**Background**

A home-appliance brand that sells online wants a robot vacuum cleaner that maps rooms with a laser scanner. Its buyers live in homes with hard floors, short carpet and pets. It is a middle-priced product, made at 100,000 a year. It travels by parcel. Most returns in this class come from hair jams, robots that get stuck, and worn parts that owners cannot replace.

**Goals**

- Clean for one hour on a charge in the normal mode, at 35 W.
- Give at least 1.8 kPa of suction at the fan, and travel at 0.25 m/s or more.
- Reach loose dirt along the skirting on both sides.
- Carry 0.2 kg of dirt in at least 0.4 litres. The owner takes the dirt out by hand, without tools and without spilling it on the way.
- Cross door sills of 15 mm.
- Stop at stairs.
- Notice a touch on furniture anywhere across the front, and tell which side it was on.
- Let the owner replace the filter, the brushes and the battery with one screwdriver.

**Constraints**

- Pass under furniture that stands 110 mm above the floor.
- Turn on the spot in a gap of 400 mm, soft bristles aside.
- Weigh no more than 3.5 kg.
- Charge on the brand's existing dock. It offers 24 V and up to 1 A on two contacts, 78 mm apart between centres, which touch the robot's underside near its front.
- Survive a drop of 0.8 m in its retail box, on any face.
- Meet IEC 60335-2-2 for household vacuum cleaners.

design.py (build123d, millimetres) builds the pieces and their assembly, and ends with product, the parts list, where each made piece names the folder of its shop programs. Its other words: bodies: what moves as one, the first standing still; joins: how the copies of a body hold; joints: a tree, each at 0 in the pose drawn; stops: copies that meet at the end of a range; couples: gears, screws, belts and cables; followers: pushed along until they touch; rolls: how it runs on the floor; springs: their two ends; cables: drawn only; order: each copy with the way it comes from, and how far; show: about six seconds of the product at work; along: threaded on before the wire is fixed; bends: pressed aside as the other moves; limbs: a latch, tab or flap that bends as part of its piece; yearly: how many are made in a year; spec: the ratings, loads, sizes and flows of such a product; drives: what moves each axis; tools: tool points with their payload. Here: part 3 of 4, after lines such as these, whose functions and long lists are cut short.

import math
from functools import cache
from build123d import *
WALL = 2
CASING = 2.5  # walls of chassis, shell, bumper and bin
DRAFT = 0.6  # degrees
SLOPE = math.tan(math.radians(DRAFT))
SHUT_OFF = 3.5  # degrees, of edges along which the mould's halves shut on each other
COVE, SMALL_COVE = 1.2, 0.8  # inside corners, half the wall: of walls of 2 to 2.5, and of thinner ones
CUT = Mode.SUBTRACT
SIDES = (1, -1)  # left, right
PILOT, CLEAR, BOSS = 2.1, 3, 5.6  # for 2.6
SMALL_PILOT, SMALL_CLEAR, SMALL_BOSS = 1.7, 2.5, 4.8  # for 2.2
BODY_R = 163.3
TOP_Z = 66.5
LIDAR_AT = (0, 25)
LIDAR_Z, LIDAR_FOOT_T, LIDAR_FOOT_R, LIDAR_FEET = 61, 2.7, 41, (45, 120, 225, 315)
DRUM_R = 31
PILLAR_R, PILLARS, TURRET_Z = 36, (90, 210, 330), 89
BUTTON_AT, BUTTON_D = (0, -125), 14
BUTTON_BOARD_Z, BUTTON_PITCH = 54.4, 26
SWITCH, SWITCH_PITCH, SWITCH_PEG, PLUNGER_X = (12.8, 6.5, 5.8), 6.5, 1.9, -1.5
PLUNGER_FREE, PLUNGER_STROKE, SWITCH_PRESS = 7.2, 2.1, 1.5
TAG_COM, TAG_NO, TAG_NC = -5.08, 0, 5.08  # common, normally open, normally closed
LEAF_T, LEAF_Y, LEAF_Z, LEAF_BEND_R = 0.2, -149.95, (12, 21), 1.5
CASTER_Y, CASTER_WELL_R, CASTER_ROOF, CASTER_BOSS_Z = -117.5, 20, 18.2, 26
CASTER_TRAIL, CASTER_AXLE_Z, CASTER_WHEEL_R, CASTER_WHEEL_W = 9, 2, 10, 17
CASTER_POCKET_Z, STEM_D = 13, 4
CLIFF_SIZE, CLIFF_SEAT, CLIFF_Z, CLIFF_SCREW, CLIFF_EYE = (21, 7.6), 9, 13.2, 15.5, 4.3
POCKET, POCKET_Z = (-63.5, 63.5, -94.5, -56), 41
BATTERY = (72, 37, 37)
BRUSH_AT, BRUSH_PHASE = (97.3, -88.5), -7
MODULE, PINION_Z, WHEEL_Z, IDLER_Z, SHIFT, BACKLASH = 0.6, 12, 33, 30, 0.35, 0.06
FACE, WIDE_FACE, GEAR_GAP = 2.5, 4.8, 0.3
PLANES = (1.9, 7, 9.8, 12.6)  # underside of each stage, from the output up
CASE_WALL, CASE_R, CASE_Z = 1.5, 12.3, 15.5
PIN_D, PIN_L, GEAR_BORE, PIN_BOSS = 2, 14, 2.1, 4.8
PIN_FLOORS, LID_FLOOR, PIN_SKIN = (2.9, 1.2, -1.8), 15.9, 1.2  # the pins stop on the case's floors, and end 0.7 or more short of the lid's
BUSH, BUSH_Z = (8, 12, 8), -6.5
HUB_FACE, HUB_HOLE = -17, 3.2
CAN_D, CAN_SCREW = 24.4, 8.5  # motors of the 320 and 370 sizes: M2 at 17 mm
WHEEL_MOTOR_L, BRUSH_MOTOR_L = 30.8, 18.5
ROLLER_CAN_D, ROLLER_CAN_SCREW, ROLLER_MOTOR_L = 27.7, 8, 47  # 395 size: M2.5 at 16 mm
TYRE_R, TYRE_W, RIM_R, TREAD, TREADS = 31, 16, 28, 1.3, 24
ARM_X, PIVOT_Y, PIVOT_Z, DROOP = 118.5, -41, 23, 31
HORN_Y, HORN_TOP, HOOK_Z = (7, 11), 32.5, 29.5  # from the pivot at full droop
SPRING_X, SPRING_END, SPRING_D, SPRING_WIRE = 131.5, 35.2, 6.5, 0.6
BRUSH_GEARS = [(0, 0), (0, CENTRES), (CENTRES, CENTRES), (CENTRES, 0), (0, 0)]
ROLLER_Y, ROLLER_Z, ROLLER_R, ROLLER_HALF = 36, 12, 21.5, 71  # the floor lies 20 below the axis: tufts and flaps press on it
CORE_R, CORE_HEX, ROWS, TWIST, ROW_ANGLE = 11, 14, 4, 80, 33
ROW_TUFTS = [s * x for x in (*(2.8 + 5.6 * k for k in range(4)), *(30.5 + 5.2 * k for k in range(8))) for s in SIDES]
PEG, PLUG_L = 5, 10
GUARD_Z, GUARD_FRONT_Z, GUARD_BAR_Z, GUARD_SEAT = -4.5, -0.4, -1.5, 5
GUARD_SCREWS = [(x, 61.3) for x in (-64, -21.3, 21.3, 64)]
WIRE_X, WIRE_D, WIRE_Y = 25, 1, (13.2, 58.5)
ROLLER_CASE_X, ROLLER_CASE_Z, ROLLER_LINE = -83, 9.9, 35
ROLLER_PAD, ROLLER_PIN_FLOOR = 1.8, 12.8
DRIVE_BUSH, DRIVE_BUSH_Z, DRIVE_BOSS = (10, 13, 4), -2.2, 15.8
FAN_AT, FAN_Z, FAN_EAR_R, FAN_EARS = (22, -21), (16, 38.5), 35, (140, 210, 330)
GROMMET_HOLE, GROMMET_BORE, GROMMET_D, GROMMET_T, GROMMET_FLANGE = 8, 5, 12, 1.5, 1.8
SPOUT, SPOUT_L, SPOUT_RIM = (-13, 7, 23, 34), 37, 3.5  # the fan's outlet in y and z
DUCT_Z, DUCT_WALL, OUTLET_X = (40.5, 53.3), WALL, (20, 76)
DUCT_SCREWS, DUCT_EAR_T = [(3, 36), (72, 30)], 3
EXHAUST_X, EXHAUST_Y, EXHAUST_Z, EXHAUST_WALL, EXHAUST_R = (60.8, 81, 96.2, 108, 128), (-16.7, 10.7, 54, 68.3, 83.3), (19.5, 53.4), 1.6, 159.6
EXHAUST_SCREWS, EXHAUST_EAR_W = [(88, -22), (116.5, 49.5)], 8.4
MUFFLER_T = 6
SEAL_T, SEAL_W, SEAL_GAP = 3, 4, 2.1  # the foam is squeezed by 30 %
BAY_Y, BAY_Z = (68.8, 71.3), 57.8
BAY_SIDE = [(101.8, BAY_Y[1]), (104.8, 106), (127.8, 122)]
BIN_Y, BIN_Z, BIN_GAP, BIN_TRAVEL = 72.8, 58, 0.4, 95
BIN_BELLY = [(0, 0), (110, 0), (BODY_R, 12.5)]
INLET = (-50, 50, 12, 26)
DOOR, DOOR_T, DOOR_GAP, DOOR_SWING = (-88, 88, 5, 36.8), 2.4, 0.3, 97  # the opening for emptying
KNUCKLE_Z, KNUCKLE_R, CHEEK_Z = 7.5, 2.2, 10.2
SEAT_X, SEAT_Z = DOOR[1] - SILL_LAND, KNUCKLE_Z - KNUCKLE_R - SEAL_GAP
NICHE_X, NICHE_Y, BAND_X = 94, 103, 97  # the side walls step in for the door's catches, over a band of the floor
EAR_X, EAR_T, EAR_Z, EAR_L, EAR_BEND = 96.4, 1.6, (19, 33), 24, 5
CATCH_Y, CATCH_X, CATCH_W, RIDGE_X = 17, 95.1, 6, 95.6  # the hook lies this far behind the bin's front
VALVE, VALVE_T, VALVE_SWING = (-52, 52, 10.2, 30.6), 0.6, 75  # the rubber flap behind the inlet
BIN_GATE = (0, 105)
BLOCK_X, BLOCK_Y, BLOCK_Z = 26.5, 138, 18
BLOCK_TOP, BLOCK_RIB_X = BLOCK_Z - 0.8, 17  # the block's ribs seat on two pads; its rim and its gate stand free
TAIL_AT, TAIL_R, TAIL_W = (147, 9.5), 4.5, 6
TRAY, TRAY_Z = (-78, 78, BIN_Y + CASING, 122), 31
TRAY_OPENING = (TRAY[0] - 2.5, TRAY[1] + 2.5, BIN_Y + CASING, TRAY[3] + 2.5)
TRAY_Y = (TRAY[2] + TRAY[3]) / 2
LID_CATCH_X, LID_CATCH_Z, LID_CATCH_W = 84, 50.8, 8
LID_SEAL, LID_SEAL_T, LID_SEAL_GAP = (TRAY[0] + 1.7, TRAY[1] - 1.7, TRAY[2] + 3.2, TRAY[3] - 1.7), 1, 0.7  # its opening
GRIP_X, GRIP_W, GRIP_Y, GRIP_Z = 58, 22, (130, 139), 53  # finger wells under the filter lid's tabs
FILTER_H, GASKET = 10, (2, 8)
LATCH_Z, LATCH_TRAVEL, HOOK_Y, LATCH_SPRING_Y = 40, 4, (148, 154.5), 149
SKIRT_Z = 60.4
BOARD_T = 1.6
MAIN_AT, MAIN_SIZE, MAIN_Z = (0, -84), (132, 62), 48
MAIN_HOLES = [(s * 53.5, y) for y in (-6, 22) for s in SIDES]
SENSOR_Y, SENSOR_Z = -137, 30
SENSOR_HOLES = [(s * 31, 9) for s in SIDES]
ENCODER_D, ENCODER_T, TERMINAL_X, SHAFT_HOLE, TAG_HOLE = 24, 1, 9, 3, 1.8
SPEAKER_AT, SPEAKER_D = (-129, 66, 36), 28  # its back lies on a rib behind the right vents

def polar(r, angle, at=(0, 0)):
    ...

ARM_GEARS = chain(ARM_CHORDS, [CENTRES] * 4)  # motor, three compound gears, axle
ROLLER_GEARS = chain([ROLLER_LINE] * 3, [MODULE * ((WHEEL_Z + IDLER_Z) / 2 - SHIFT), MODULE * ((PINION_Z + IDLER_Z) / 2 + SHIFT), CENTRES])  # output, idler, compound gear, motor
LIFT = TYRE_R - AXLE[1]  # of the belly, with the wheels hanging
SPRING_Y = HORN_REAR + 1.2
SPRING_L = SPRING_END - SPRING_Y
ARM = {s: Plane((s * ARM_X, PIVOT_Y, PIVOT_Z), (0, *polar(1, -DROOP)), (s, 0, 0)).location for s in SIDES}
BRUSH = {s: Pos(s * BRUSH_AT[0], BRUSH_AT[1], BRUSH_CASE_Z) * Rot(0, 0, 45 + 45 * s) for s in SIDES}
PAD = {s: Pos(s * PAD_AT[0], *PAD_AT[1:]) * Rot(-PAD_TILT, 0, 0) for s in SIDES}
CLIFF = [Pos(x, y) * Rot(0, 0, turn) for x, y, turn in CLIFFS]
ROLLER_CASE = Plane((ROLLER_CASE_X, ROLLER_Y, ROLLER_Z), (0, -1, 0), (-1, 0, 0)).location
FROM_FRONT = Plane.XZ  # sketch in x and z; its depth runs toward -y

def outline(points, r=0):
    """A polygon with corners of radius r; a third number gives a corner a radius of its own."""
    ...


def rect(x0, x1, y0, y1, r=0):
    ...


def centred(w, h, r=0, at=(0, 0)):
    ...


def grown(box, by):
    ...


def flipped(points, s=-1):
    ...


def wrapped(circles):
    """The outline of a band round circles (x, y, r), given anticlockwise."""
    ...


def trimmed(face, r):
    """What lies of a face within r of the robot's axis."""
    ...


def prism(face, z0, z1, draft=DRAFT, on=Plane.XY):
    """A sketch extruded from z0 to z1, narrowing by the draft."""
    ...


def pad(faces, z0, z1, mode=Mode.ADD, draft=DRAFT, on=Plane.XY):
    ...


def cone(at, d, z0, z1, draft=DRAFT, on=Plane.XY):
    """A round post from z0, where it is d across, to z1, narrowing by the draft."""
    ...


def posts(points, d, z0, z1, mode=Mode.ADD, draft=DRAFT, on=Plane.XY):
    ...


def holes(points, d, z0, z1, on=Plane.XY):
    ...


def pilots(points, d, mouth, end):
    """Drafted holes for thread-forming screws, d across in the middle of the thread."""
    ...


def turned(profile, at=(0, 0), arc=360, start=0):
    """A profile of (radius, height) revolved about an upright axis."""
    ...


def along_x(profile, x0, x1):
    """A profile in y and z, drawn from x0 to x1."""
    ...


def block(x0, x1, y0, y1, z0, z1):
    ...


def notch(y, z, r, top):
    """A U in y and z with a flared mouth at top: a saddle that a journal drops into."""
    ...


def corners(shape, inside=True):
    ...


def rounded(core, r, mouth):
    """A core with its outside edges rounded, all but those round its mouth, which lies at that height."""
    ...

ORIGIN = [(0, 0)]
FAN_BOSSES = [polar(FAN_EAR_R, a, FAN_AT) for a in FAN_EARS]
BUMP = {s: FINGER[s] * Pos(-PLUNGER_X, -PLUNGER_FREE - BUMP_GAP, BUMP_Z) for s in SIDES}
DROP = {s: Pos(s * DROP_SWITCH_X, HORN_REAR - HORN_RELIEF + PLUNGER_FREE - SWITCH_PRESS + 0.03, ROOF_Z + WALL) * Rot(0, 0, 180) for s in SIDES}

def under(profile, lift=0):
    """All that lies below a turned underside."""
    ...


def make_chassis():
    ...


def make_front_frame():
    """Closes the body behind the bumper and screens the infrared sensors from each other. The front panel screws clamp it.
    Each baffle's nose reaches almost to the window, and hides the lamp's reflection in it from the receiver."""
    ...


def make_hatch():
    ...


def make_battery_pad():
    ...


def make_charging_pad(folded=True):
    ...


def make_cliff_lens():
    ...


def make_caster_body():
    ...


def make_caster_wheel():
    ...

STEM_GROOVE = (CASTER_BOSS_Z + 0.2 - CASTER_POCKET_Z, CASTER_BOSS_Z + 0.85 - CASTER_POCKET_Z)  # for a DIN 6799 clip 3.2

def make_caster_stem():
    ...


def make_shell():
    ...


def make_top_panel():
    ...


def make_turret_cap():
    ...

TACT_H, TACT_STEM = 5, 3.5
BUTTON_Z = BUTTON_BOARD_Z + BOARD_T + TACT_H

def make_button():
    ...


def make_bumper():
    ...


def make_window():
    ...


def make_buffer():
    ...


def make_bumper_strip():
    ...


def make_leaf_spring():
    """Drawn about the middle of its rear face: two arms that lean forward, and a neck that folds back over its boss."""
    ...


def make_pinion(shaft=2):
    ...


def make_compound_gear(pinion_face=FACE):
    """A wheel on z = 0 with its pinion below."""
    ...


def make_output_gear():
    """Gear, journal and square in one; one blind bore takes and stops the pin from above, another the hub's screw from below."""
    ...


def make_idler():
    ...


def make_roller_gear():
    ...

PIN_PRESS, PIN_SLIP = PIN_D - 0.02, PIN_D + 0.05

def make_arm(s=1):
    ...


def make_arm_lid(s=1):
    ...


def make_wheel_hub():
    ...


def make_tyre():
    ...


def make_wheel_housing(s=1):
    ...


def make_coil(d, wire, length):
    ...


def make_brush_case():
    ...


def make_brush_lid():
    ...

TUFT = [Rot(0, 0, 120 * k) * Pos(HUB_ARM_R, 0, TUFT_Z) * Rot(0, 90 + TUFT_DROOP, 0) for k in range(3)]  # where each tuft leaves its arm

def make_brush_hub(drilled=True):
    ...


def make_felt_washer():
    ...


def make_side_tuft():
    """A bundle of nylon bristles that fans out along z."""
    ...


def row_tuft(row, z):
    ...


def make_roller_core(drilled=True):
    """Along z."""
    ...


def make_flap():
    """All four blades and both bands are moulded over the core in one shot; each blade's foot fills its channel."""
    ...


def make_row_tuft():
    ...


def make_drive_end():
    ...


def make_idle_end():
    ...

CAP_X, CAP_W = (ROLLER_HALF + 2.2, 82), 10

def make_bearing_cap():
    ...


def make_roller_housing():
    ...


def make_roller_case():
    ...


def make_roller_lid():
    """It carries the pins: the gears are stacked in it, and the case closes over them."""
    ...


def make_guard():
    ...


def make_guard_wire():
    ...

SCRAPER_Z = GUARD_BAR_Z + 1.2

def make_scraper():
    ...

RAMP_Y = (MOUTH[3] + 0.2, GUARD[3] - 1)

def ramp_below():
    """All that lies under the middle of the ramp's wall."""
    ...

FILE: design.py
@cache
def make_ramp():  # holds the scraper on its bosses and leads the dirt up to the throat
    y, rear = RAMP_Y
    with BuildPart() as ramp:
        add(along_x([(y, SCRAPER_Z), (y + 1.2, 7, 2), (rear, INLET[2]), (rear, INLET[2] - 1.7), (y + 2.6, 5.8), (y + 1.7, SCRAPER_Z)], -75, 75))
        add([cone(p, SMALL_BOSS + 0.2, INLET[2], GUARD_BAR_Z) & ramp_below() for p in GUARD_SCREWS])
        pilots(GUARD_SCREWS, SMALL_PILOT, GUARD_BAR_Z, 5)
    return ramp.part


# ---------------------------------------------------------------- air duct
def duct_outline(inset, end=BAY_Y[1]):
    (x0, x1), (x, y), r = OUTLET_X, FAN_AT, 21
    return outline([(x1 - inset, end), (x0 + inset, end), (x0 + inset, 52), (x - r + inset, y + 12), (x - r + inset, y - r + inset, r - inset - 1), (x + r + 3 - inset, y - r + inset, r - inset - 1), (x1 - 12 - inset, 34), (x1 - inset, 54)])


def seal_gap():
    """The room between the bin's front and the duct's mouth, which lies parallel to it."""
    return BIN_FRONT.location * block(0, 100, 30, 70, -5, SEAL_GAP)


@cache
def make_duct():
    z0, z1 = DUCT_Z
    with BuildPart() as duct:
        pad(duct_outline(0), z1, z0)
        pad([wrapped([(x, y, 3.4), (x + (44 - x) * 0.4, y, 5)]) for x, y in DUCT_SCREWS], z0, z0 + DUCT_EAR_T, draft=0)
        room = prism(duct_outline(DUCT_WALL, 80), z1 + 0.01, z0 + DUCT_WALL)
        add(room.fillet(DUCT_WALL / 2, room.edges().group_by(Axis.Z)[0].filter_by(lambda e: e.center().Y < 75)), mode=CUT)
        holes([FAN_AT], 29, z0 - 1, z0 + 3)
        holes(DUCT_SCREWS, CLEAR, z0 - 1, z0 + DUCT_EAR_T + 1)
        add(seal_gap(), mode=CUT)
    return duct.part


@cache
def make_duct_lid():
    z = DUCT_Z[1]
    with BuildPart() as lid:
        pad(duct_outline(0), z, z + DUCT_WALL, draft=0)
        add(prism(duct_outline(DUCT_WALL + 0.1, 80), z - 1.2, z, 0) - [prism(duct_outline(DUCT_WALL + 1.3, 82), z - 2, z + 1, 0), block(0, 90, 62, 90, 0, 90)])  # tongue for the weld
        add(seal_gap(), mode=CUT)
    return lid.part


@cache
def make_fan_seal():
    with BuildPart() as seal:
        posts(ORIGIN, 37, 0, SEAL_T, draft=0)
        holes(ORIGIN, 29, 0, SEAL_T)
    return seal.part


OUTLET = (OUTLET_X[0] + DUCT_WALL, OUTLET_X[1] - DUCT_WALL, DUCT_Z[0] + DUCT_WALL + 0.5, DUCT_Z[1] - 1)


@cache
def make_seal(mouth, width=SEAL_W):
    """A foam frame round a mouth of the air's way."""
    with BuildPart() as seal:
        pad(rect(*grown(mouth, width), 4), 0, SEAL_T, draft=0)
        pad(rect(*mouth, 2), 0, SEAL_T, CUT, 0)
    return seal.part


EXHAUST_FRONT = Plane((EXHAUST_X[0] + EXHAUST_Z[1] * SLOPE, 0, 0), (0, -1, 0), (-1, 0, -SLOPE))  # its wall toward the fan leans with the draft
EXHAUST_MOUTH = (-SPOUT[1], -SPOUT[0], *SPOUT[2:])


def exhaust_outline(inset, reach=EXHAUST_R):
    """From the fan's spout, between roller and left wheel, to the left vents."""
    (x0, x1, x2, x3, x4), (y0, y1, y2, y3, y4), i = EXHAUST_X, EXHAUST_Y, inset
    corner = (SMALL_COVE + 0.1) * bool(inset)
    return trimmed(outline([(x0 + i, y0 + i, corner), (x2 - i, y0 + i, 8 - i), (x2 - i, y2 + i, 2 + i), (170, y2 + i), (170, y4 - i), (x4 + i / 3, y4 - i, 2.5 - i / 2), (x3 + i / 3, y3 - i, 1 + i),
                            (x1 + i, y3 - i, 8 - i), (x1 + i, y1 - i, 2 + i), (x0 + i, y1 - i, corner)]), reach)


def exhaust_room():
    """The exhaust's inside, open at the top and toward the vents."""
    z0, z1 = EXHAUST_Z
    room = prism(exhaust_outline(EXHAUST_WALL, EXHAUST_R + 5), z1 + 0.01, z0 + EXHAUST_WALL)
    return rounded(room, SMALL_COVE, z1)


def exhaust_window():
    return prism(rect(*EXHAUST_MOUTH, 2), -4, 3, 0, Plane((EXHAUST_X[0], 0, 0), (0, -1, 0), (-1, 0, 0)))


def over_ear(x, wall, reach):
    """The room over one of the exhaust's ears, which widens upward."""
    return prism(rect(x - EXHAUST_EAR_W / 2, x + EXHAUST_EAR_W / 2, wall - 11, reach), *EXHAUST_Z, -SHUT_OFF)


@cache
def make_exhaust():
    z0, z1 = EXHAUST_Z
    with BuildPart() as exhaust:
        pad(exhaust_outline(0), z1, z0)
        pad([wrapped([(x, y, 3.4), (x, y + 7, 4)]) for x, y in EXHAUST_SCREWS], z0, z0 + WALL, draft=0)
        for (x, _), y in zip(EXHAUST_SCREWS, EXHAUST_Y[::2]):  # over each ear the wall leans the other way
            add(along_x([(y - 0.5, z0), (y + 3.5, z0), (y + 3.5, z1), (y - 0.1, z1)], x - 10, x + 10) & over_ear(x, y, y + 5))
        add(exhaust_room(), mode=CUT)
        add(exhaust_window(), mode=CUT)
        holes(EXHAUST_SCREWS, CLEAR, z0 - 1, z0 + 3)
    return exhaust.part


@cache
def make_exhaust_lid():
    z = EXHAUST_Z[1]
    with BuildPart() as lid:
        pad(exhaust_outline(0), z, z + EXHAUST_WALL, draft=0)
        add(prism(exhaust_outline(EXHAUST_WALL + 0.1), z - 1.2, z, 0) - [prism(exhaust_outline(EXHAUST_WALL + 1.3, EXHAUST_R + 5), z - 2, z + 1, 0), block(EXHAUST_X[3], 170, 0, 90, 0, 90)])  # tongue for the weld
    return lid.part


@cache
def make_muffler():
    """Open-cell foam across the exhaust's end."""
    with BuildPart() as foam:
        pad(rect(EXHAUST_Y[2] + EXHAUST_WALL, EXHAUST_Y[4] - EXHAUST_WALL, EXHAUST_Z[0] + EXHAUST_WALL, EXHAUST_Z[1], 1.5), 0, MUFFLER_T, draft=0)
    return foam.part


# ---------------------------------------------------------------- dust bin
BIN_FRONT = Plane((0, BIN_Y + BIN_Z * SLOPE, 0), (1, 0, 0), (0, -1, -SLOPE))  # its front wall leans with the draft
DOOR_SEAT = Plane(BIN_FRONT.from_local_coords((0, SEAT_Z, -KNUCKLE_R)), (1, 0, 0), BIN_FRONT.y_dir)  # of the seal, under the door's knuckle


def bin_plan(inset):
    return trimmed(bin_sides(inset), BODY_R - 0.3 - inset)


def bin_sides(inset):
    (x0, _), (x1, y1), (x2, y2) = BAY_SIDE
    gap = BIN_GAP - 0.6 + inset
    side = [(x0 - gap, BIN_Y + inset, 4.5 - inset), (x1 - gap, y1 + gap / 2), (x2 - gap, y2 + gap / 2), (x2 - gap, 180)]
    return outline(side + flipped(side)[::-1])


def shaft_plan(inset):
    """The shaft at the bin's rear that holds the latch above and the roller block below."""
    return trimmed(rect(-BLOCK_X + inset, BLOCK_X - inset, BLOCK_Y + inset, 170, 2), BODY_R - 2.4 - inset)


def niches(inset, z0, z1):
    """The room beside the stepped-in side walls, made larger by inset and drafted from z0 to z1."""
    return [prism(rect(*sorted((s * (NICHE_X - inset), s * 120)), 60, NICHE_Y + inset, COVE + 0.6 + inset), z0, z1) for s in SIDES]


def bin_windows():
    """What is taken out of the front wall: the air's outlet, the door's opening and the seats of its two wings and its seal."""
    wings = rect(-NICHE_X - 1, NICHE_X + 1, CHEEK_Z, DOOR[3])
    side = [(SEAT_X + 0.2, -6), (SEAT_X, KNUCKLE_R)]
    seat = prism(outline(side + flipped(side)[::-1]), 0, SEAL_T, 0, DOOR_SEAT)
    return [prism(rect(*OUTLET, 2), -4, 4, 0, FROM_FRONT.offset(-BIN_Y)), prism(rect(*DOOR), 4, -7, 0.7, BIN_FRONT) + prism(wings, 4, -DOOR_T, 0.7, BIN_FRONT) + seat]


def door_bores(d, x0, x1):
    """Along the door's hinge on both sides, in the frame of the bin's front."""
    return [cone((KNUCKLE_Z, -KNUCKLE_R), d, s * x0, s * x1, 0, Plane.YZ) for s in SIDES]


def ledge_notch():  # for the latch's finger ledge
    return prism(rect(-17.1, 17.1, 155, 167), LATCH_Z - LATCH_TRAVEL, BIN_Z + 1, -SHUT_OFF)


@cache
def make_bin():
    with BuildPart() as tub:
        pad(bin_plan(0), BIN_Z, -1)
        add(under(BIN_BELLY), mode=CUT)
        shaft_wall = prism(rect(-BLOCK_X - 2.3, BLOCK_X + 2.3, BLOCK_Y - 2.3, 170, 4), 0, BIN_Z + 2)
        jambs = [prism(rect(*sorted((s * (DOOR[1] - 1.5), s * 100)), 66, BIN_Y + 6), 0, DOOR[3] + WALL) for s in SIDES]
        room = prism(bin_plan(CASING), BIN_Z + 0.01, 0) - [under(BIN_BELLY, CASING), shaft_wall, *niches(WALL + 0.6, 0, BIN_Z + 2)]
        ledge = prism(centred(2 * SEAT_X, 2 * KNUCKLE_R), 0, -SEAT_Z, -3 * DRAFT, DOOR_SEAT)  # widens the sill under the seal
        add(rounded(room, COVE, BIN_Z) - [*jambs, ledge], mode=CUT)
        ridges = [prism(outline(flipped([(90, BIN_Y + 9), (RIDGE_X + 0.6, BIN_Y + CATCH_Y - 3), (RIDGE_X + 0.6, BIN_Y + CATCH_Y + 0.4), (90, BIN_Y + CATCH_Y + 0.4)], s)), 0, BIN_Z + 1) for s in SIDES]  # the door's hooks catch behind them
        add([niche - [under(BIN_BELLY, CASING), *ridges] for niche in niches(0, BIN_Z + 0.01, 0)], mode=CUT)
        band = [(BAND_X, 66), (BAND_X + 2, NICHE_Y - 2), (110, NICHE_Y + 7), (110, 66)]
        add([under(BIN_BELLY, 0.5) & prism(outline(flipped(band, s)), -5, 20, 0) for s in SIDES], mode=CUT)
        shaft = prism(shaft_plan(-0.5), BIN_Z + 0.01, BLOCK_Z + WALL)
        add(shaft.fillet(SMALL_COVE, shaft.edges().group_by(Axis.Z)[0]), mode=CUT)
        add(rounded(prism(shaft_plan(0), 0, BLOCK_Z), SMALL_COVE, 0), mode=CUT)
        pad([centred(2, 16, 0, (s * BLOCK_RIB_X, TAIL_AT[0] + 2)) for s in SIDES], BLOCK_Z + 1, BLOCK_TOP)
        add(ledge_notch(), mode=CUT)
        posts([(0, LATCH_SPRING_Y)], 4, BLOCK_Z + 1, BLOCK_Z + 12)  # guides the spring
        pad([centred(2, 2, 0, (s * (TAIL_W / 2 + 3.4), TAIL_AT[0])) for s in SIDES], BLOCK_Z + 1, TAIL_AT[1] + 1.1)  # keep the roller's pin in its seats
        add(turned([(1.5, -0.1), (3, -0.1), (2.5, 0.5), (1.7, 0.5)], BIN_GATE), mode=CUT)  # dimple round the gate
        add(bin_windows(), mode=CUT)
        add([BIN_FRONT.location * bore for bore in door_bores(PIN_D + 0.25, DOOR[1] - 1, BAY_SIDE[1][0])], mode=CUT)
    return tub.part


DOOR_PIN_X = NICHE_X + 0.3 - 16  # where the two hinge pins stop


def hook_windows():
    """The openings through which the mould reaches the door's hooks."""
    middle = sum(EAR_Z) / 2
    between_ears = prism(rect(-EAR_X - 0.4, EAR_X + 0.4, 0, 50), 0.1, -CATCH_Y, 0.5)
    return [between_ears & prism(rect(*sorted((s * (CATCH_X - 0.2), s * 110)), middle - CATCH_W / 2 - 0.1, middle + CATCH_W / 2 + 0.1), -CATCH_Y, 0.1, -SHUT_OFF) for s in SIDES]


@cache
def make_bin_door():
    """Its front lies on z = 0. It swings down to empty the bin; a springy ear on each side hooks it shut."""
    x, top, wing, middle = DOOR[1] - DOOR_GAP, DOOR[3] - DOOR_GAP, EAR_X + EAR_T, sum(EAR_Z) / 2
    side = [(x, KNUCKLE_Z), (x, CHEEK_Z + 1.6), (wing, CHEEK_Z + 1.6, 1), (wing, top, 1)]
    hook = [(EAR_X + 0.5, -CATCH_Y), (CATCH_X, -CATCH_Y), (CATCH_X, -CATCH_Y - 0.6), (EAR_X + 0.5, -CATCH_Y - 4.5)]
    with BuildPart() as door:
        pad(outline(side + flipped(side)[::-1]), 0, -DOOR_T, draft=0)
        add(along_x([(KNUCKLE_Z - KNUCKLE_R, 0, 2), (KNUCKLE_Z + KNUCKLE_R, 0), (KNUCKLE_Z + KNUCKLE_R, -2 * KNUCKLE_R, 1.5), (KNUCKLE_Z - KNUCKLE_R, -2 * KNUCKLE_R, 1.5)], -x, x))
        pad([rect(*sorted((s * EAR_X, s * wing)), *EAR_Z) for s in SIDES], -DOOR_T, -EAR_L, draft=0.5)
        add([prism(outline(flipped(hook, s)), -middle - CATCH_W / 2, -middle + CATCH_W / 2, 0, FROM_FRONT) for s in SIDES])
        add(hook_windows(), mode=CUT)
        pad(rect(*INLET, 2), 0.1, -DOOR_T - 0.1, CUT, 0)
        add(door_bores(PIN_SLIP, DOOR_PIN_X, x + 1) + door_bores(PIN_D + 0.5, x - 0.4, x + 1), mode=CUT)
    return door.part


def make_door_seal():
    """Lies on the sill. The door's knuckle squeezes it, so that no dust runs out under the hinge."""
    with BuildPart() as seal:
        pad(centred(2 * SEAT_X, SEAL_W, 0.5), 0, SEAL_T, draft=0)
    return seal.part


@cache
def make_inlet_flap():
    """Hangs behind the inlet: the air lifts it, and it falls shut so that the dirt stays in."""
    with BuildPart() as flap:
        pad(rect(*VALVE, 2), 0, VALVE_T, draft=0)
    return flap.part


def top_pockets():
    """The finger wells under the filter lid's tabs."""
    top = BIN_Z + WALL + 0.1
    return [rounded(prism(rect(s * GRIP_X - GRIP_W / 2, s * GRIP_X + GRIP_W / 2, TRAY_OPENING[3] + 1.5, GRIP_Y[1], 1), top, GRIP_Z), SMALL_COVE, top) for s in SIDES]


@cache
def make_bin_top():
    top = BIN_Z + WALL
    x0, x1, y0, y1 = TRAY_OPENING
    with BuildPart() as cover:
        pad(bin_plan(0), BIN_Z, top, draft=0)
        pad([rect(*sorted((s * 98, s * 111)), BIN_Y + 3, 113, 1) for s in SIDES], BIN_Z, top, draft=0)  # ride on the bay's walls
        add(prism(bin_plan(CASING + 0.15), BIN_Z - 1.5, BIN_Z, 0) - [prism(bin_plan(CASING + 1.5), BIN_Z - 2, top, 0), block(-35, 35, 130, 170, 0, 70), block(-130, 130, 60, NICHE_Y + 4, 0, 70), *[block(*sorted((s * 109, s * 130)), 60, 130, 0, 70) for s in SIDES]])  # tongue for the weld
        pad(rect(x0 - 1.5, x1 + 1.5, y0 + 0.2, y1 + 1.5, 1), BIN_Z - 3, BIN_Z, draft=0)
        pad([rect(s * GRIP_X - GRIP_W / 2 - 1.5, s * GRIP_X + GRIP_W / 2 + 1.5, y1, GRIP_Y[1] + 1.5, 2) for s in SIDES], BIN_Z, GRIP_Z - 1.5)
        fillet(corners(cover.part).filter_by(lambda e: abs(e.center().Z - BIN_Z) < 0.01 and abs(abs(e.center().X) - GRIP_X) < GRIP_W / 2 + 2 and y1 + 2 < e.center().Y < GRIP_Y[1] + 1.6), 0.6)
        pad([centred(1.6, LID_CATCH_W + 4, 0, (s * (LID_CATCH_X + 0.8), TRAY_Y)) for s in SIDES], BIN_Z, LID_CATCH_Z)  # the filter lid snaps under them
        add(top_pockets(), mode=CUT)
        pad([centred(LID_CATCH_X - x1 + 1, LID_CATCH_W + 0.4, 0, (s * (LID_CATCH_X + x1 - 1) / 2, TRAY_Y)) for s in SIDES], top + 1, BIN_Z, CUT, 0)
        pad([centred(2, LID_CATCH_W + 0.4, 0, (s * (LID_CATCH_X - 1), TRAY_Y)) for s in SIDES], top + 1, BIN_Z - 1, CUT, 0)
        pad([rect(s * GRIP_X - GRIP_W / 2, s * GRIP_X + GRIP_W / 2, y1 - 1, GRIP_Y[0]) for s in SIDES], top + 1, BIN_Z, CUT, 0)
        pad(rect(*TRAY_OPENING, 1), top, BIN_Z - 1.5, CUT)
        pad(rect(TRAY[0] - 0.2, TRAY[1] + 0.2, y0, TRAY[3] + 0.2), BIN_Z - 4, top, CUT, 0)
        pad(rect(-8.4, 8.4, HOOK_Y[0] - 0.05, HOOK_Y[1] + 0.4), BIN_Z - 1, top + 1, CUT, 0)
    return cover.part


def tray_window():
    return prism(rect(*OUTLET, 2), -3, 4, 0, FROM_FRONT.offset(-TRAY[2]))


@cache
def make_filter_tray():
    """Its front is cemented to the bin's wall all round the outlet, so that no dirt gets past the filter."""
    x0, x1, _, y1 = grown(TRAY_OPENING, -0.2)
    with BuildPart() as tray:
        pad(rect(*TRAY, 2), BIN_Z, TRAY_Z)
        pad(rect(x0, x1, TRAY[2], y1, 1), BIN_Z, BIN_Z - 1.5)
        pad(rect(*grown(TRAY, -1.6), 1), BIN_Z + 0.01, TRAY_Z + 1.6, CUT)
        pad([centred(22, 17, 2, (25 * k - 62.5, TRAY_Y + s * 9.7)) for k in range(6) for s in SIDES], TRAY_Z - 1, TRAY_Z + 2, CUT, 0)
        add(tray_window(), mode=CUT)
    return tray.part


FILTER = grown(TRAY, -3.2)  # leaves its gasket 1.4 mm
FILTER_Z = TRAY_Z + 2


def seal_seat():
    return prism(rect(*TRAY_OPENING), BIN_Z, BIN_Z + LID_SEAL_GAP, 2 * SHUT_OFF)


@cache
def make_filter_lid():
    """Snaps in at both ends; lifting its two tabs bows it and draws the barbs back. The suction draws its seal tight on the tray."""
    top, x, z = BIN_Z + WALL, LID_CATCH_X - 0.2, LID_CATCH_Z
    catch = [(x - 1.3, top - 1), (x - 0.1, top - 1), (x, z - 0.05), (x + 0.7, z - 0.05), (x + 0.7, z - 0.5), (x - 0.1, z - 2.6), (x - 1.1, z - 2.6)]
    with BuildPart() as lid:
        pad(rect(*grown(TRAY_OPENING, -0.2), 1), BIN_Z, top, draft=0)
        pad([centred(2 * x - 0.2, LID_CATCH_W, 0, (0, TRAY_Y)), *[rect(s * GRIP_X - GRIP_W / 2 + 0.5, s * GRIP_X + GRIP_W / 2 - 0.5, TRAY_Y, GRIP_Y[0], 2) for s in SIDES]], BIN_Z, top, draft=0)
        add([prism(outline(flipped(catch, s)), -TRAY_Y - 9, -TRAY_Y + 9, 0, FROM_FRONT) & prism(centred(200, LID_CATCH_W, 0, (0, TRAY_Y)), BIN_Z, z - 3, SHUT_OFF) for s in SIDES])
        add(seal_seat() - prism(rect(*grown(LID_SEAL, -0.1), 1), BIN_Z - 2, top, 0), mode=CUT)  # seat of the seal
        add(prism(rect(*grown(LID_SEAL, -0.1), 1), BIN_Z, BIN_Z - 4) - prism(rect(*grown(LID_SEAL, -1.45), 0.5), BIN_Z - 5, BIN_Z + 1))  # stiffens it, and locates it in the tray
        pad([centred(1.6, 8, 0, (x, TRAY_Y + s * 12)) for x in (FILTER[0] + 3, FILTER[1] - 3) for s in SIDES], BIN_Z + 0.5, FILTER_Z + FILTER_H + 0.05)  # hold the filter down
    return lid.part


def make_lid_seal():
    with BuildPart() as seal:
        pad(rect(*grown(TRAY_OPENING, -0.3), 1), 0, LID_SEAL_T, draft=0)
        pad(rect(*LID_SEAL, 1), 0, LID_SEAL_T, CUT, 0)
    return seal.part


@cache
def make_latch():
    top = BIN_Z - 0.05
    y0, y1 = HOOK_Y
    with BuildPart() as latch:
        pad(shaft_plan(-0.05), LATCH_Z, top)
        pad(trimmed(rect(-16.8, 16.8, 155, 170), BODY_R + 1.2), LATCH_Z, LATCH_Z + 2.5, draft=0)
        add(rounded(prism(shaft_plan(1.6), LATCH_Z - 0.1, top - WALL), SMALL_COVE, LATCH_Z - 0.1), mode=CUT)
        add(along_x([(y0, top - 1), (y1, top - 1), (y1 - 0.05, SKIRT_Z + 3), (y1 - 1, SKIRT_Z + 3), (y0 + 0.03, top + 2)], -20, 20) & prism(centred(16, 40, 0, (0, y0)), top - 1, 70))
        add(rounded(prism(rect(-6.4, 6.4, y0 + 1.6, y1 - 1.6), top - WALL - 0.1, top + 1.5), SMALL_COVE, top - WALL - 0.1), mode=CUT)
        posts([(0, LATCH_SPRING_Y - 1.7)], 2, top - 1, top - 7)
    return latch.part


@cache
def make_roller_block():
    y, z = TAIL_AT
    with BuildPart() as holder:
        pad(shaft_plan(0.3), BLOCK_TOP, 0)
        add(under(BIN_BELLY, -0.8), mode=CUT)
        collar = [cone((0, y), 2 * TAIL_R + 4.8, 0, BLOCK_Z + 1), prism(centred(TAIL_W + 13, 5.6, 0, (0, y)), 0, BLOCK_Z + 1), prism(rect(-4, 4, BLOCK_Y, y), 0, BLOCK_Z + 1)]
        ribs = [prism(centred(1.2, 40, 0, (s * BLOCK_RIB_X, y)), 0, BLOCK_Z + 1) for s in SIDES]
        pockets = prism(shaft_plan(1.8), BLOCK_TOP + 0.1, 0) - [under(BIN_BELLY, 0.9), *collar, *ribs]
        add([rounded(pocket, SMALL_COVE, BLOCK_TOP + 0.1) for pocket in pockets.solids()], mode=CUT)
        posts([(0, y)], 2 * TAIL_R + 1.6, BLOCK_Z + 1, 0, CUT)
        add(along_x(notch(y, z, 1.05, BLOCK_Z + 1), -TAIL_W / 2 - 5.3, TAIL_W / 2 + 5.3), mode=CUT)
    return holder.part


@cache
def make_tail_roller():
    w = TAIL_W / 2
    with BuildPart() as roller:
        add(turned([(PIN_D / 2 + 0.1, -w), (TAIL_R - 0.7, -w, 0.8), (TAIL_R, 0), (TAIL_R - 0.7, w, 0.8), (PIN_D / 2 + 0.1, w)]))
    return roller.part


# ---------------------------------------------------------------- boards
MAIN_OUTLINE = [(-MAIN_SIZE[0] / 2, -24), (-52, -MAIN_SIZE[1] / 2), (52, -MAIN_SIZE[1] / 2), (MAIN_SIZE[0] / 2, -24), (MAIN_SIZE[0] / 2, MAIN_SIZE[1] / 2), (-MAIN_SIZE[0] / 2, MAIN_SIZE[1] / 2)]
SENSOR_OUTLINE = [(-50, 14), (-50, 0), (-18, -8), (18, -8), (50, 0), (50, 14)]
CLIFF_OUTLINE = [(-19, -3.8), (7, -3.8), (7, 3.8), (-19, 3.8)]
BUTTON_OUTLINE = [(-16.5, -7), (16.5, -7), (16.5, 7), (-16.5, 7)]
CLIFF_HOLES = [(-CLIFF_SCREW, 0)]
BUTTON_HOLES = [(s * BUTTON_PITCH / 2, 0) for s in SIDES]
TERMINALS = [(s * TERMINAL_X, 0) for s in SIDES]
SHIELD, SHIELD_Z, SHIELD_T = (-49, 49, -21.5, 18), 12, 1.2


def board(points, fixings, d):
    with BuildPart() as plate:
        pad(outline(points), 0, BOARD_T, draft=0)
        holes(fixings, d, 0, BOARD_T)
    return plate.part


@cache
def make_main_board():
    return board(MAIN_OUTLINE, MAIN_HOLES, CLEAR)


@cache
def make_sensor_board():
    return board(SENSOR_OUTLINE, SENSOR_HOLES, CLEAR)


@cache
def make_cliff_board():
    return board(CLIFF_OUTLINE, CLIFF_HOLES, SMALL_CLEAR)


@cache
def make_button_board():
    return board(BUTTON_OUTLINE, BUTTON_HOLES, SMALL_CLEAR)


@cache
def make_encoder_board():
    with BuildPart() as plate:
        posts(ORIGIN, ENCODER_D, 0, ENCODER_T, draft=0)
        holes(ORIGIN, SHAFT_HOLE, 0, ENCODER_T)
        holes(TERMINALS, TAG_HOLE, 0, ENCODER_T)
    return plate.part


@cache
def make_shield():
    """Keeps the leads off the main board's parts, lets their heat out and leaves the plugs free."""
    with BuildPart() as shield:
        pad(rect(*SHIELD, 5), 0, SHIELD_Z)
        pad([wrapped([(x, y, 3.4), (x * 0.8, y * 0.7, 3.4)]) for x, y in MAIN_HOLES], 0, SHIELD_T, draft=0)
        pad(rect(*grown(SHIELD, -SHIELD_T), 3.8), -0.01, SHIELD_Z - SHIELD_T, CUT)
        holes(MAIN_HOLES, CLEAR, -1, 3)
        pad([centred(2.5, 14, 1, (6 * k, 0)) for k in range(-5, 6)], SHIELD_Z - 2, SHIELD_Z + 1, CUT, 0)
    return shield.part


# ---------------------------------------------------------------- bought parts
@cache
def make_screw(d, length, pointed=True):
    """Pan head with a cross recess: thread-forming if pointed, else ISO 7045."""
    head, high = (0.95 * d, 0.83 * d) if pointed else (d, 0.8 * d)
    tip = [(d / 2, -length + 0.8 * d), (0.1 * d, -length)] if pointed else [(d / 2, -length + 0.25), (d / 2 - 0.25, -length)]
    with BuildPart() as screw:
        add(turned([(0, high), (head * 0.65, high), (head, high * 0.55), (head, 0), (d / 2, 0), *tip, (0, -length)]))
        with PolarLocations(0, 2, angular_range=180):
            pad(outline([(-0.55 * d, high + 0.01), (-0.15 * d, high * 0.35), (0.15 * d, high * 0.35), (0.55 * d, high + 0.01)]), -0.12 * d, 0.12 * d, CUT, 0, FROM_FRONT)
    return screw.part


@cache
def make_pin(d, length):
    with BuildPart() as pin:
        add(turned([(0, 0), (0.4 * d, 0), (d / 2, 0.1 * d), (d / 2, length - 0.1 * d), (0.4 * d, length), (0, length)]))
    return pin.part


@cache
def make_ring(bore, d, length, edge=0.2):
    """A sintered bush or a ring magnet."""
    with BuildPart() as ring:
        add(turned([(bore / 2, 0), (d / 2 - edge, 0), (d / 2, edge), (d / 2, length - edge), (d / 2 - edge, length), (bore / 2, length)]))
    return ring.part


@cache
def make_grommet():
    """The panel reaches down from z = 0."""
    with BuildPart() as grommet:
        with Locations((0, 0, GROMMET_FLANGE / 2), (0, 0, -GROMMET_T - GROMMET_FLANGE / 2)):
            Cylinder(GROMMET_D / 2, GROMMET_FLANGE)
        fillet(grommet.edges(), 0.4 * GROMMET_FLANGE)
        with Locations((0, 0, -GROMMET_T / 2)):
            Cylinder(GROMMET_HOLE / 2, GROMMET_T)  # the groove that the panel sits in
            Cylinder(GROMMET_BORE / 2, GROMMET_T + 2 * GROMMET_FLANGE, mode=CUT)
        rims = grommet.edges().filter_by(GeomType.CIRCLE).filter_by(lambda e: abs(e.radius - GROMMET_BORE / 2) < 0.01)
        fillet(rims, 0.2 * GROMMET_FLANGE)
    return grommet.part


@cache
def make_clip():
    with BuildPart() as clip:
        posts(ORIGIN, 7, 0, 0.6, draft=0)
        holes(ORIGIN, 3.2, 0, 0.6)
        pad(outline([(0, -1.35), (1, -1.35), (4, -2), (4, 2), (1, 1.35), (0, 1.35)]), 0, 0.6, CUT, 0)
    return clip.part


@cache
def make_motor(d, length, boss, pitch, thread, shaft):
    """A brushed motor in a can; its face lies on z = 0 and its shaft points to +z."""
    with BuildPart() as motor:
        add(turned([(0, 1.4), (boss / 2, 1.4), (boss / 2, 0), (d / 2, 0, 0.9), (d / 2, 3 - length), (d / 2 - 0.4, 3 - length), (d / 2 - 0.4, -length), (0, -length)]))
        pad([centred(0.4, 1.6, 0, p) for p in TERMINALS], -length - 3, -length, draft=0)
        holes(ORIGIN, shaft + 0.04, -length - 1, 2)
        holes([(s * pitch, 0) for s in SIDES], thread, -4, 0)
    return motor.part


@cache
def make_rotor(d, rear, front):
    with BuildPart() as shaft:
        add(turned([(0, -rear), (d / 2 - 0.2, -rear), (d / 2, 0.2 - rear), (d / 2, front - 0.2), (d / 2 - 0.2, front), (0, front)]))
    return shaft.part


@cache
def make_switch_case():
    length, high, thick = SWITCH
    with BuildPart() as case:
        pad(rect(-length / 2, length / 2, -1.5, high - 1.5, 0.4), 0, thick, draft=0)
        add([block(x - 0.25, x + 0.25, -5, -1.5, thick / 2 - 0.6, thick / 2 + 0.6) for x in (TAG_COM, TAG_NO, TAG_NC)])
        holes([(s * SWITCH_PITCH / 2, 0) for s in SIDES], 2, 0, thick)
        holes([(PLUNGER_X, thick / 2)], 1.7, -high, -1.9, FROM_FRONT)
    return case.part


@cache
def make_switch_plunger():
    with BuildPart() as plunger:
        posts([(PLUNGER_X, SWITCH[2] / 2)], 1.6, -4.2, -PLUNGER_FREE, draft=0, on=FROM_FRONT)
        fillet(plunger.edges().group_by(Axis.Y)[-1], 0.3)
    return plunger.part


@cache
def make_tact_body():
    with BuildPart() as body:
        pad(centred(6, 6), 0, 3.5, draft=0)
        add([block(-4.5, 4.5, s * 2.25 - 0.35, s * 2.25 + 0.35, 0, 0.3) for s in SIDES])
        holes(ORIGIN, TACT_STEM + 0.2, 2.2, 4)
    return body.part


@cache
def make_tact_stem():
    with BuildPart() as stem:
        posts(ORIGIN, TACT_STEM, 2.7, TACT_H, draft=0)
    return stem.part


@cache
def make_rocker_housing():
    with BuildPart() as housing:
        pad(centred(15, 10.5, 1), 0, 1.5, draft=0)
        pad(centred(13.2, 8.2), -10.5, 0, draft=0)
        pad([outline(flipped([(6.5, -2.6), (7.3, -2.8), (6.5, -7.2)], s)) for s in SIDES], -1.9, 1.9, draft=0, on=FROM_FRONT)  # snap wedges
        add([block(x - 0.4, x + 0.4, -1.4, 1.4, -16.5, -10.5) for x in (0, 5)])
        pad(centred(11.2, 6.8), -4, 2, CUT, 0)
        holes([(0, 0.75)], 1.3, -3.85, 3.85, FROM_FRONT)
    return housing.part


@cache
def make_rocker():
    with BuildPart() as rocker:
        pad(outline([(0, 1.1), (4.6, 3.1), (5.3, 0.8), (4.5, -0.6), (-4.3, -2.2), (-5.3, 0), (-5.3, 1.1)]), -3.25, 3.25, draft=0, on=FROM_FRONT)
        posts([(0, 0.75)], 1.2, -3.8, 3.8, draft=0, on=FROM_FRONT)
    return rocker.part


@cache
def make_speaker():
    r = SPEAKER_D / 2
    with BuildPart() as speaker:
        add(turned([(0, -3.9), (6.75, -3.9), (6.75, -2), (11, -2), (11.7, 0), (r, 0), (r, 1.1), (r - 2, 1.1), (r - 2, 0.6), (4.9, -0.7), (0, 0.4)]))
        add(block(-2.5, 2.5, -10.7, -7, -2.6, -2))  # solder pads
    return speaker.part


@cache
def make_battery():
    """Four 18650 cells, two by two, with their protection board in a shrink sleeve."""
    length, width, high = BATTERY
    with BuildPart() as pack:
        add(along_x(centred(width, high, 9.2, (0, high / 2)), -length / 2, length / 2))
        chamfer(pack.faces().filter_by(Axis.X).edges(), 1)
    return pack.part


@cache
def make_fan():
    """A centrifugal blower: volute, inlet neck, flanged spout, three feet, and the motor with its driver below."""
    z0, z1 = FAN_Z
    volute = lambda wall: wrapped([(0, 0, 25.5 - wall), (2, 3, 27 - wall)])
    feet = [polar(FAN_EAR_R, a) for a in FAN_EARS]
    spout = (SPOUT[0] - FAN_AT[1], SPOUT[1] - FAN_AT[1], *SPOUT[2:])
    with BuildPart() as fan:
        pad(volute(0), z0, z1 - 3, draft=0)
        add([along_x(rect(*grown(spout, 1.5)), 0, SPOUT_L), along_x(rect(*grown(spout, SPOUT_RIM), 4), SPOUT_L - 1.5, SPOUT_L)])
        posts(ORIGIN, 37, z1 - 3, z1, draft=0)
        pad([wrapped([(*polar(FAN_EAR_R, a), GROMMET_D / 2), (*polar(18, a), 7)]) for a in FAN_EARS], z0, z0 + GROMMET_T, draft=0)
        posts(ORIGIN, 30, z0 - 7, z0, draft=0)
        pad(centred(36, 30, 3), z0 - 9, z0 - 7, draft=0)
        pad(volute(1.5), z0 + WALL, z1 - 4.5, CUT, 0)
        add(along_x(rect(*spout), 0, SPOUT_L + 1), mode=CUT)
        holes(ORIGIN, 29, z1 - 5, z1)
        holes(ORIGIN, 3.05, z0 - 6, z0 + 3)
        holes(feet, GROMMET_HOLE, z0, z0 + 3)
        pad([Rot(0, 0, a) * centred(GROMMET_D, GROMMET_HOLE - 0.8, 0, (FAN_EAR_R + GROMMET_D / 2, 0)) for a in FAN_EARS], z0, z0 + 3, CUT, 0)  # each grommet is pushed in from the side
    return fan.part

@cache
def make_impeller():
    z0, z1 = FAN_Z[0] + WALL + 1, FAN_Z[1] - 6
    with BuildPart() as impeller:
        add(turned([(0, FAN_Z[0] - 5.9), (1.5, FAN_Z[0] - 5.9), (1.5, z0), (22, z0), (22, z0 + 1.2), (7, z0 + 1.2), (2, z0 + 7), (0, z0 + 7)]))
        with PolarLocations(0, 9):
            pad(outline([(9, 0), (15, 3.5), (18.5, 10.5), (17.7, 10.9), (14.3, 4.2), (8.6, 0.8)]), z0 + 1, z1, draft=0)
    return impeller.part


LIDAR_MOTOR = (-44, 12)


@cache
def make_lidar():
    """The scanner's base with its feet, motor, pulley and bearing drum."""
    feet = [polar(LIDAR_FOOT_R, a) for a in LIDAR_FEET]
    with BuildPart() as base:
        pad(wrapped([(0, 0, 35), (*LIDAR_MOTOR, 14)]), LIDAR_Z - 4.5, LIDAR_Z, draft=0)
        pad([wrapped([(x, y, 3.6), (x * 0.7, y * 0.7, 6)]) for x, y in feet], LIDAR_Z - LIDAR_FOOT_T, LIDAR_Z, draft=0)
        posts([LIDAR_MOTOR], CAN_D, LIDAR_Z - 17, LIDAR_Z - 4.5, draft=0)
        posts([LIDAR_MOTOR], 12, LIDAR_Z, LIDAR_Z + 2.4, draft=0)
        posts(ORIGIN, 2 * DRUM_R, LIDAR_Z, TOP_Z + 3, draft=0)
        pad(centred(12, 5, 0, (-6, -29)), LIDAR_Z - 9, LIDAR_Z - 4.5, draft=0)  # socket
        holes(ORIGIN, 25.1, LIDAR_Z, TOP_Z + 4)
        holes(feet, CLEAR, LIDAR_Z - 5, LIDAR_Z + 1)
        holes(feet, 6.5, LIDAR_Z - 5, LIDAR_Z - LIDAR_FOOT_T)
    return base.part


@cache
def make_lidar_head():
    z0, z1 = TOP_Z + 3.2, TURRET_Z - 4
    with BuildPart() as head:
        add(turned([(0, LIDAR_Z + 0.1), (12.5, LIDAR_Z + 0.1), (12.5, z0), (29.5, z0), (29, z1, 2), (0, z1)]))
        add([cone((x, (z0 + z1) / 2), d, 31, 19, 0, FROM_FRONT) for x, d in ((-12, 7), (11, 9))], mode=CUT)  # laser and camera
    return head.part


@cache
def make_filter():
    """Pleated paper in a card frame, with a ribbon to pull it by."""
    x0, x1, y0, y1 = FILTER
    pleats = 30
    wave = [(x0 + 4 + (x1 - x0 - 8) * k / (2 * pleats), 0.3 + (FILTER_H - 1.8) * (k % 2)) for k in range(2 * pleats + 1)]
    with BuildPart() as paper:
        pad(rect(*FILTER, 1), 0, FILTER_H, draft=0)
        pad(rect(x0 + 4.5, x1 - 4.5, y0 + 1, y1 - 1), 0, FILTER_H, CUT, 0)
        pad(outline(wave + [(x, z + 1.2) for x, z in wave[::-1]]), -y1 + 0.5, -y0 - 0.5, draft=0, on=FROM_FRONT)
        pad(centred(0.4, 12, 0, (x0 + 4, TRAY_Y)), FILTER_H, FILTER_H + 12, draft=0)
    return paper.part


@cache
def make_gasket():
    """Foam tape round the filter's frame."""
    thick, high = GASKET
    with BuildPart() as tape:
        pad(rect(*grown(FILTER, thick), 1 + thick), 0, high, draft=0)
        pad(rect(*FILTER, 1), 0, high, CUT, 0)
    return tape.part


@cache
def make_mesh():
    with BuildPart() as mesh:
        pad(rect(*grown(TRAY, -2), 1), 0, 0.4, draft=0)
    return mesh.part


# ---------------------------------------------------------------- places
UP = Pos(0, 0, LIFT)
FLIP = Rot(180, 0, 0)


def meshing(a, count_a, phase_a, b, count_b):
    """How far the gear at b is turned so that its teeth lie in the gaps of the gear at a."""
    way = math.degrees(math.atan2(b[1] - a[1], b[0] - a[0]))
    return way + 180 + ((way - phase_a) * count_a - 180) / count_b


def train(frame, centres, phase):
    """The places of motor pinion, three compound gears and output gear, in mesh."""
    phases = [phase]
    for a, b in zip(centres[::-1], centres[-2::-1]):
        phases.insert(0, meshing(a, WHEEL_Z, phases[0], b, PINION_Z))
    heights = (PLANES[3] - 0.2, PLANES[3], PLANES[2], PLANES[1], 0)
    return [UP * frame * Pos(*at, z) * Rot(0, 0, turn) for at, z, turn in zip(centres, heights, phases)]


ARM_CENTRES = {s: [(x, s * y) for x, y in ARM_GEARS] for s in SIDES}
WHEEL_TRAIN = {s: train(ARM[s], ARM_CENTRES[s], 0) for s in SIDES}
BRUSH_TRAIN = {s: train(BRUSH[s], BRUSH_GEARS, BRUSH_PHASE - 90 if s > 0 else -BRUSH_PHASE) for s in SIDES}
TRAINS = [*WHEEL_TRAIN.values(), *BRUSH_TRAIN.values()]
WHEEL_MOTOR = {s: UP * ARM[s] * Rot(0, 0, 90) for s in SIDES}
BRUSH_MOTOR = {s: UP * BRUSH[s] * Pos(0, 0, CASE_Z + CASE_WALL) * FLIP for s in SIDES}
ENCODER = {s: WHEEL_MOTOR[s] * Pos(0, 0, -WHEEL_MOTOR_L) * FLIP for s in SIDES}
TYRE = {s: WHEEL_TRAIN[s][4] * Pos(0, 0, HUB_FACE + TYRE_W / 2) * Rot(90 - 90 * s, 0, 0) for s in SIDES}
SPRING = {s: UP * Plane((s * SPRING_X, SPRING_Y, PIVOT_Z + HOOK_Z), (1, 0, 0), (0, 1, 0)).location for s in SIDES}

ROLLER = UP * Plane((0, ROLLER_Y, ROLLER_Z), (0, *polar(1, -90 - ROW_ANGLE)), (1, 0, 0)).location
ROLLER_DRIVE = UP * ROLLER_CASE
IDLER_PHASE = meshing(ROLLER_GEARS[0], WHEEL_Z, ROW_ANGLE - 90, ROLLER_GEARS[1], IDLER_Z)
STEP_PHASE = meshing(ROLLER_GEARS[1], IDLER_Z, IDLER_PHASE, ROLLER_GEARS[2], PINION_Z)
PINION_PHASE = meshing(ROLLER_GEARS[2], WHEEL_Z, STEP_PHASE, ROLLER_GEARS[3], PINION_Z)
ROLLER_TRAIN = [ROLLER_DRIVE * Pos(*at, z) * Rot(0, 0, turn) for at, z, turn in zip(ROLLER_GEARS, (0, PLANES[0], PLANES[1], PLANES[1] - 0.2), (ROW_ANGLE - 90, IDLER_PHASE, STEP_PHASE, PINION_PHASE))]
ROLLER_MOTOR = ROLLER_DRIVE * Pos(*ROLLER_GEARS[3], -ROLLER_PAD) * Rot(0, 0, ROLLER_LINE + 90)
CAP = UP * Pos(CAP_X[0], ROLLER_Y, ROLLER_Z) * Rot(0, 90, 0)

CASTER = UP * Pos(0, CASTER_Y) * Rot(0, 0, 4)
CASTER_AXLE = CASTER * Pos(0, CASTER_TRAIL, CASTER_AXLE_Z) * Rot(0, 90, 0)
TAIL = UP * Pos(0, *TAIL_AT) * Rot(0, 90, 0)
CLIFF_BOARD = [UP * place * Pos(0, 0, CLIFF_Z + BOARD_T) * Rot(0, 180, 0) for place in CLIFF]
MAIN = UP * Pos(*MAIN_AT, MAIN_Z)
SENSOR = UP * Pos(0, SENSOR_Y, SENSOR_Z)
BUTTON_BOARD = UP * Pos(*BUTTON_AT, BUTTON_BOARD_Z)
TACT = BUTTON_BOARD * Pos(0, 0, BOARD_T)
LIDAR, FAN = UP * Pos(*LIDAR_AT), UP * Pos(*FAN_AT)
SPEAKER = UP * Pos(*SPEAKER_AT) * Rot(0, -89.5, 0) * Rot(0, 0, 90) * Pos(0, 0, 4.75)
PACK = UP * Pos(0, (POCKET[2] + POCKET[3]) / 2, POCKET_Z - BATTERY[2])
SWITCHES = [UP * place for place in (*BUMP.values(), *DROP.values())]
PLUNGERS = [place * Pos(0, -SWITCH_PRESS * (k > 1), 0) for k, place in enumerate(SWITCHES)]  # the hanging arms press theirs
BIN_DOOR = UP * BIN_FRONT.location
DOOR_HINGE = BIN_DOOR * Pos(0, KNUCKLE_Z, -KNUCKLE_R) * Rot(0, 90, 0)
INLET_FLAP = BIN_DOOR * Pos(0, 0, -DOOR_T - VALVE_T)
LATCH_SPRING = (8, 0.6, BIN_Z - 0.05 - BLOCK_Z - 2 * WALL)  # diameter, wire, fitted length


def from_above(points, z, frame=UP):
    return [frame * Pos(p[0], p[1], z) for p in points]


def from_below(points, z, frame=UP):
    return [place * FLIP for place in from_above(points, z, frame)]


if __name__ == "__main__":
    screw_6, screw_8, screw_10, screw_12 = (make_screw(2.6, length) for length in (6, 8, 10, 12))
    small_screw, hub_screw = make_screw(2.2, 6.5), make_screw(2.9, 9.5)
    assembly = Compound(children=[
        UP * make_chassis(),  # Chassis-1
        UP * make_front_frame(),  # Front frame-1
        UP * make_shell(),  # Shell-1
        UP * make_top_panel(),  # Top panel-1
        LIDAR * make_turret_cap(),  # Turret cap-1
        UP * Pos(*BUTTON_AT, BUTTON_Z) * make_button(),  # Button-1
        UP * make_bumper(),  # Bumper-1
        UP * make_window(),  # Window-1
        UP * make_buffer(),  # Buffer-1
        UP * make_bumper_strip(),  # Bumper strip-1
        UP * Pos(0, LEAF_Y) * make_leaf_spring(),  # Leaf spring-1
        UP * make_hatch(),  # Battery hatch-1
        PACK * make_battery(),  # Battery-1
        UP * Pos(0, (POCKET[2] + POCKET[3]) / 2, WALL) * make_battery_pad(),  # Battery pad-1
        *[UP * PAD[s] * make_charging_pad() for s in SIDES],  # Charging pad
        *[UP * place * Pos(0, 0, CLIFF_SEAT) * make_cliff_lens() for place in CLIFF],  # Cliff lens
        CASTER * make_caster_body(),  # Caster body-1
        CASTER * Pos(0, 0, CASTER_POCKET_Z) * make_caster_stem(),  # Caster stem-1
        CASTER * Pos(0, 0, CASTER_POCKET_Z + STEM_GROOVE[0] + 0.02) * make_clip(),  # Caster clip-1
        CASTER_AXLE * make_caster_wheel(),  # Caster wheel-1
        CASTER_AXLE * Pos(0, 0, -12) * make_pin(2.5, 24),  # Caster axle-1
        UP * ARM[1] * make_arm(1),  # Left arm-1
        UP * ARM[-1] * make_arm(-1),  # Right arm-1
        UP * ARM[1] * make_arm_lid(1),  # Left arm lid-1
        UP * ARM[-1] * make_arm_lid(-1),  # Right arm lid-1
        UP * make_wheel_housing(1),  # Left wheel housing-1
        UP * make_wheel_housing(-1),  # Right wheel housing-1
        *[WHEEL_TRAIN[s][4] * make_wheel_hub() for s in SIDES],  # Wheel hub
        *[TYRE[s] * make_tyre() for s in SIDES],  # Tyre
        *[SPRING[s] * make_coil(SPRING_D, SPRING_WIRE, SPRING_L) for s in SIDES],  # Suspension spring
        *[WHEEL_MOTOR[s] * make_motor(CAN_D, WHEEL_MOTOR_L, 6.4, CAN_SCREW, 2, 2) for s in SIDES],  # Wheel motor
        *[WHEEL_MOTOR[s] * make_rotor(2, WHEEL_MOTOR_L + 6, CASE_Z - 0.3) for s in SIDES],  # Wheel rotor
        *[ENCODER[s] * make_encoder_board() for s in SIDES],  # Encoder board
        *[ENCODER[s] * Pos(0, 0, 3) * make_ring(2.04, 6, 3) for s in SIDES],  # Encoder magnet
        *[places[0] * make_pinion() for places in TRAINS],  # Motor pinion
        *[places[1] * make_compound_gear() for places in TRAINS],  # First gear
        *[places[2] * make_compound_gear() for places in TRAINS],  # Second gear
        *[place * make_compound_gear(WIDE_FACE) for place in [places[3] for places in TRAINS] + [ROLLER_TRAIN[2]]],  # Third gear
        *[places[4] * make_output_gear() for places in TRAINS],  # Output gear
        *[places[4] * Pos(0, 0, BUSH_Z) * make_ring(*BUSH, 0.4) for places in TRAINS],  # Output bush
        *[UP * ARM[s] * Pos(*at, z) * make_pin(PIN_D, PIN_L) for s in SIDES for at, z in zip(ARM_CENTRES[s][1:4], PIN_FLOORS)],  # Arm pin
        *[WHEEL_TRAIN[s][4] * Pos(0, 0, LID_FLOOR - PIN_L) * make_pin(PIN_D, PIN_L) for s in SIDES],  # Axle pin
        *[UP * BRUSH[s] * make_brush_case() for s in SIDES],  # Brush case
        *[UP * BRUSH[s] * make_brush_lid() for s in SIDES],  # Brush lid
        *[UP * BRUSH[s] * Pos(*at, z) * make_pin(PIN_D, PIN_L) for s in SIDES for at, z in zip(BRUSH_GEARS[1:4], PIN_FLOORS)],  # Brush pin
        *[BRUSH_MOTOR[s] * make_motor(CAN_D, BRUSH_MOTOR_L, 6.4, CAN_SCREW, 2, 2) for s in SIDES],  # Brush motor
        *[BRUSH_MOTOR[s] * make_rotor(2, BRUSH_MOTOR_L - 1, 4.6) for s in SIDES],  # Brush rotor
        *[BRUSH_TRAIN[s][4] * make_brush_hub() for s in SIDES],  # Brush hub
        *[BRUSH_TRAIN[s][4] * Pos(0, 0, BUSH_Z - 1) * make_felt_washer() for s in SIDES],  # Felt washer
        *[BRUSH_TRAIN[s][4] * place * make_side_tuft() for s in SIDES for place in TUFT],  # Side tuft
        UP * make_roller_housing(),  # Roller housing-1
        ROLLER * make_roller_core(),  # Roller core-1
        ROLLER * make_flap(),  # Flap-1
        *[ROLLER * row_tuft(row, z) * make_row_tuft() for row in range(ROWS) for z in ROW_TUFTS],  # Roller tuft
        ROLLER * Pos(0, 0, -ROLLER_HALF) * FLIP * make_drive_end(),  # Drive end-1
        ROLLER * Pos(0, 0, ROLLER_HALF) * make_idle_end(),  # Idle end-1
        ROLLER * Pos(0, 0, ROLLER_HALF - PLUG_L + 2) * make_pin(3, 16),  # Roller pin-1
        CAP * make_bearing_cap(),  # Bearing cap-1
        CAP * make_ring(3.05, 6, 4),  # Cap bush-1
        ROLLER_DRIVE * make_roller_case(),  # Roller case-1
        ROLLER_DRIVE * make_roller_lid(),  # Roller lid-1
        ROLLER_DRIVE * Pos(0, 0, PLANES[1]) * make_ring(4, 8, 4),  # Lid bush-1
        ROLLER_DRIVE * Pos(0, 0, DRIVE_BUSH_Z) * make_ring(*DRIVE_BUSH),  # Drive bush-1
        ROLLER_TRAIN[0] * make_roller_gear(),  # Roller gear-1
        ROLLER_TRAIN[1] * make_idler(),  # Idler-1
        ROLLER_TRAIN[3] * make_pinion(2.3),  # Roller pinion-1
        *[place * make_pin(PIN_D, PIN_L) for place in from_above(ROLLER_GEARS[1:3], ROLLER_PIN_FLOOR - PIN_L, ROLLER_DRIVE)],  # Case pin
        ROLLER_MOTOR * make_motor(ROLLER_CAN_D, ROLLER_MOTOR_L, 10, ROLLER_CAN_SCREW, 2.5, 2.3),  # Roller motor-1
        ROLLER_MOTOR * make_rotor(2.3, ROLLER_MOTOR_L - 1, ROLLER_PAD + ROLLER_CASE_Z - 0.3),  # Roller rotor-1
        UP * make_guard(),  # Guard-1
        *[UP * Pos(s * WIRE_X, 0) * make_guard_wire() for s in SIDES],  # Guard wire
        UP * make_scraper(),  # Scraper-1
        UP * make_ramp(),  # Ramp-1
        FAN * make_fan(),  # Fan-1
        FAN * make_impeller(),  # Impeller-1
        *[place * make_grommet() for place in from_above(FAN_BOSSES, FAN_Z[0] + GROMMET_T)],  # Fan grommet
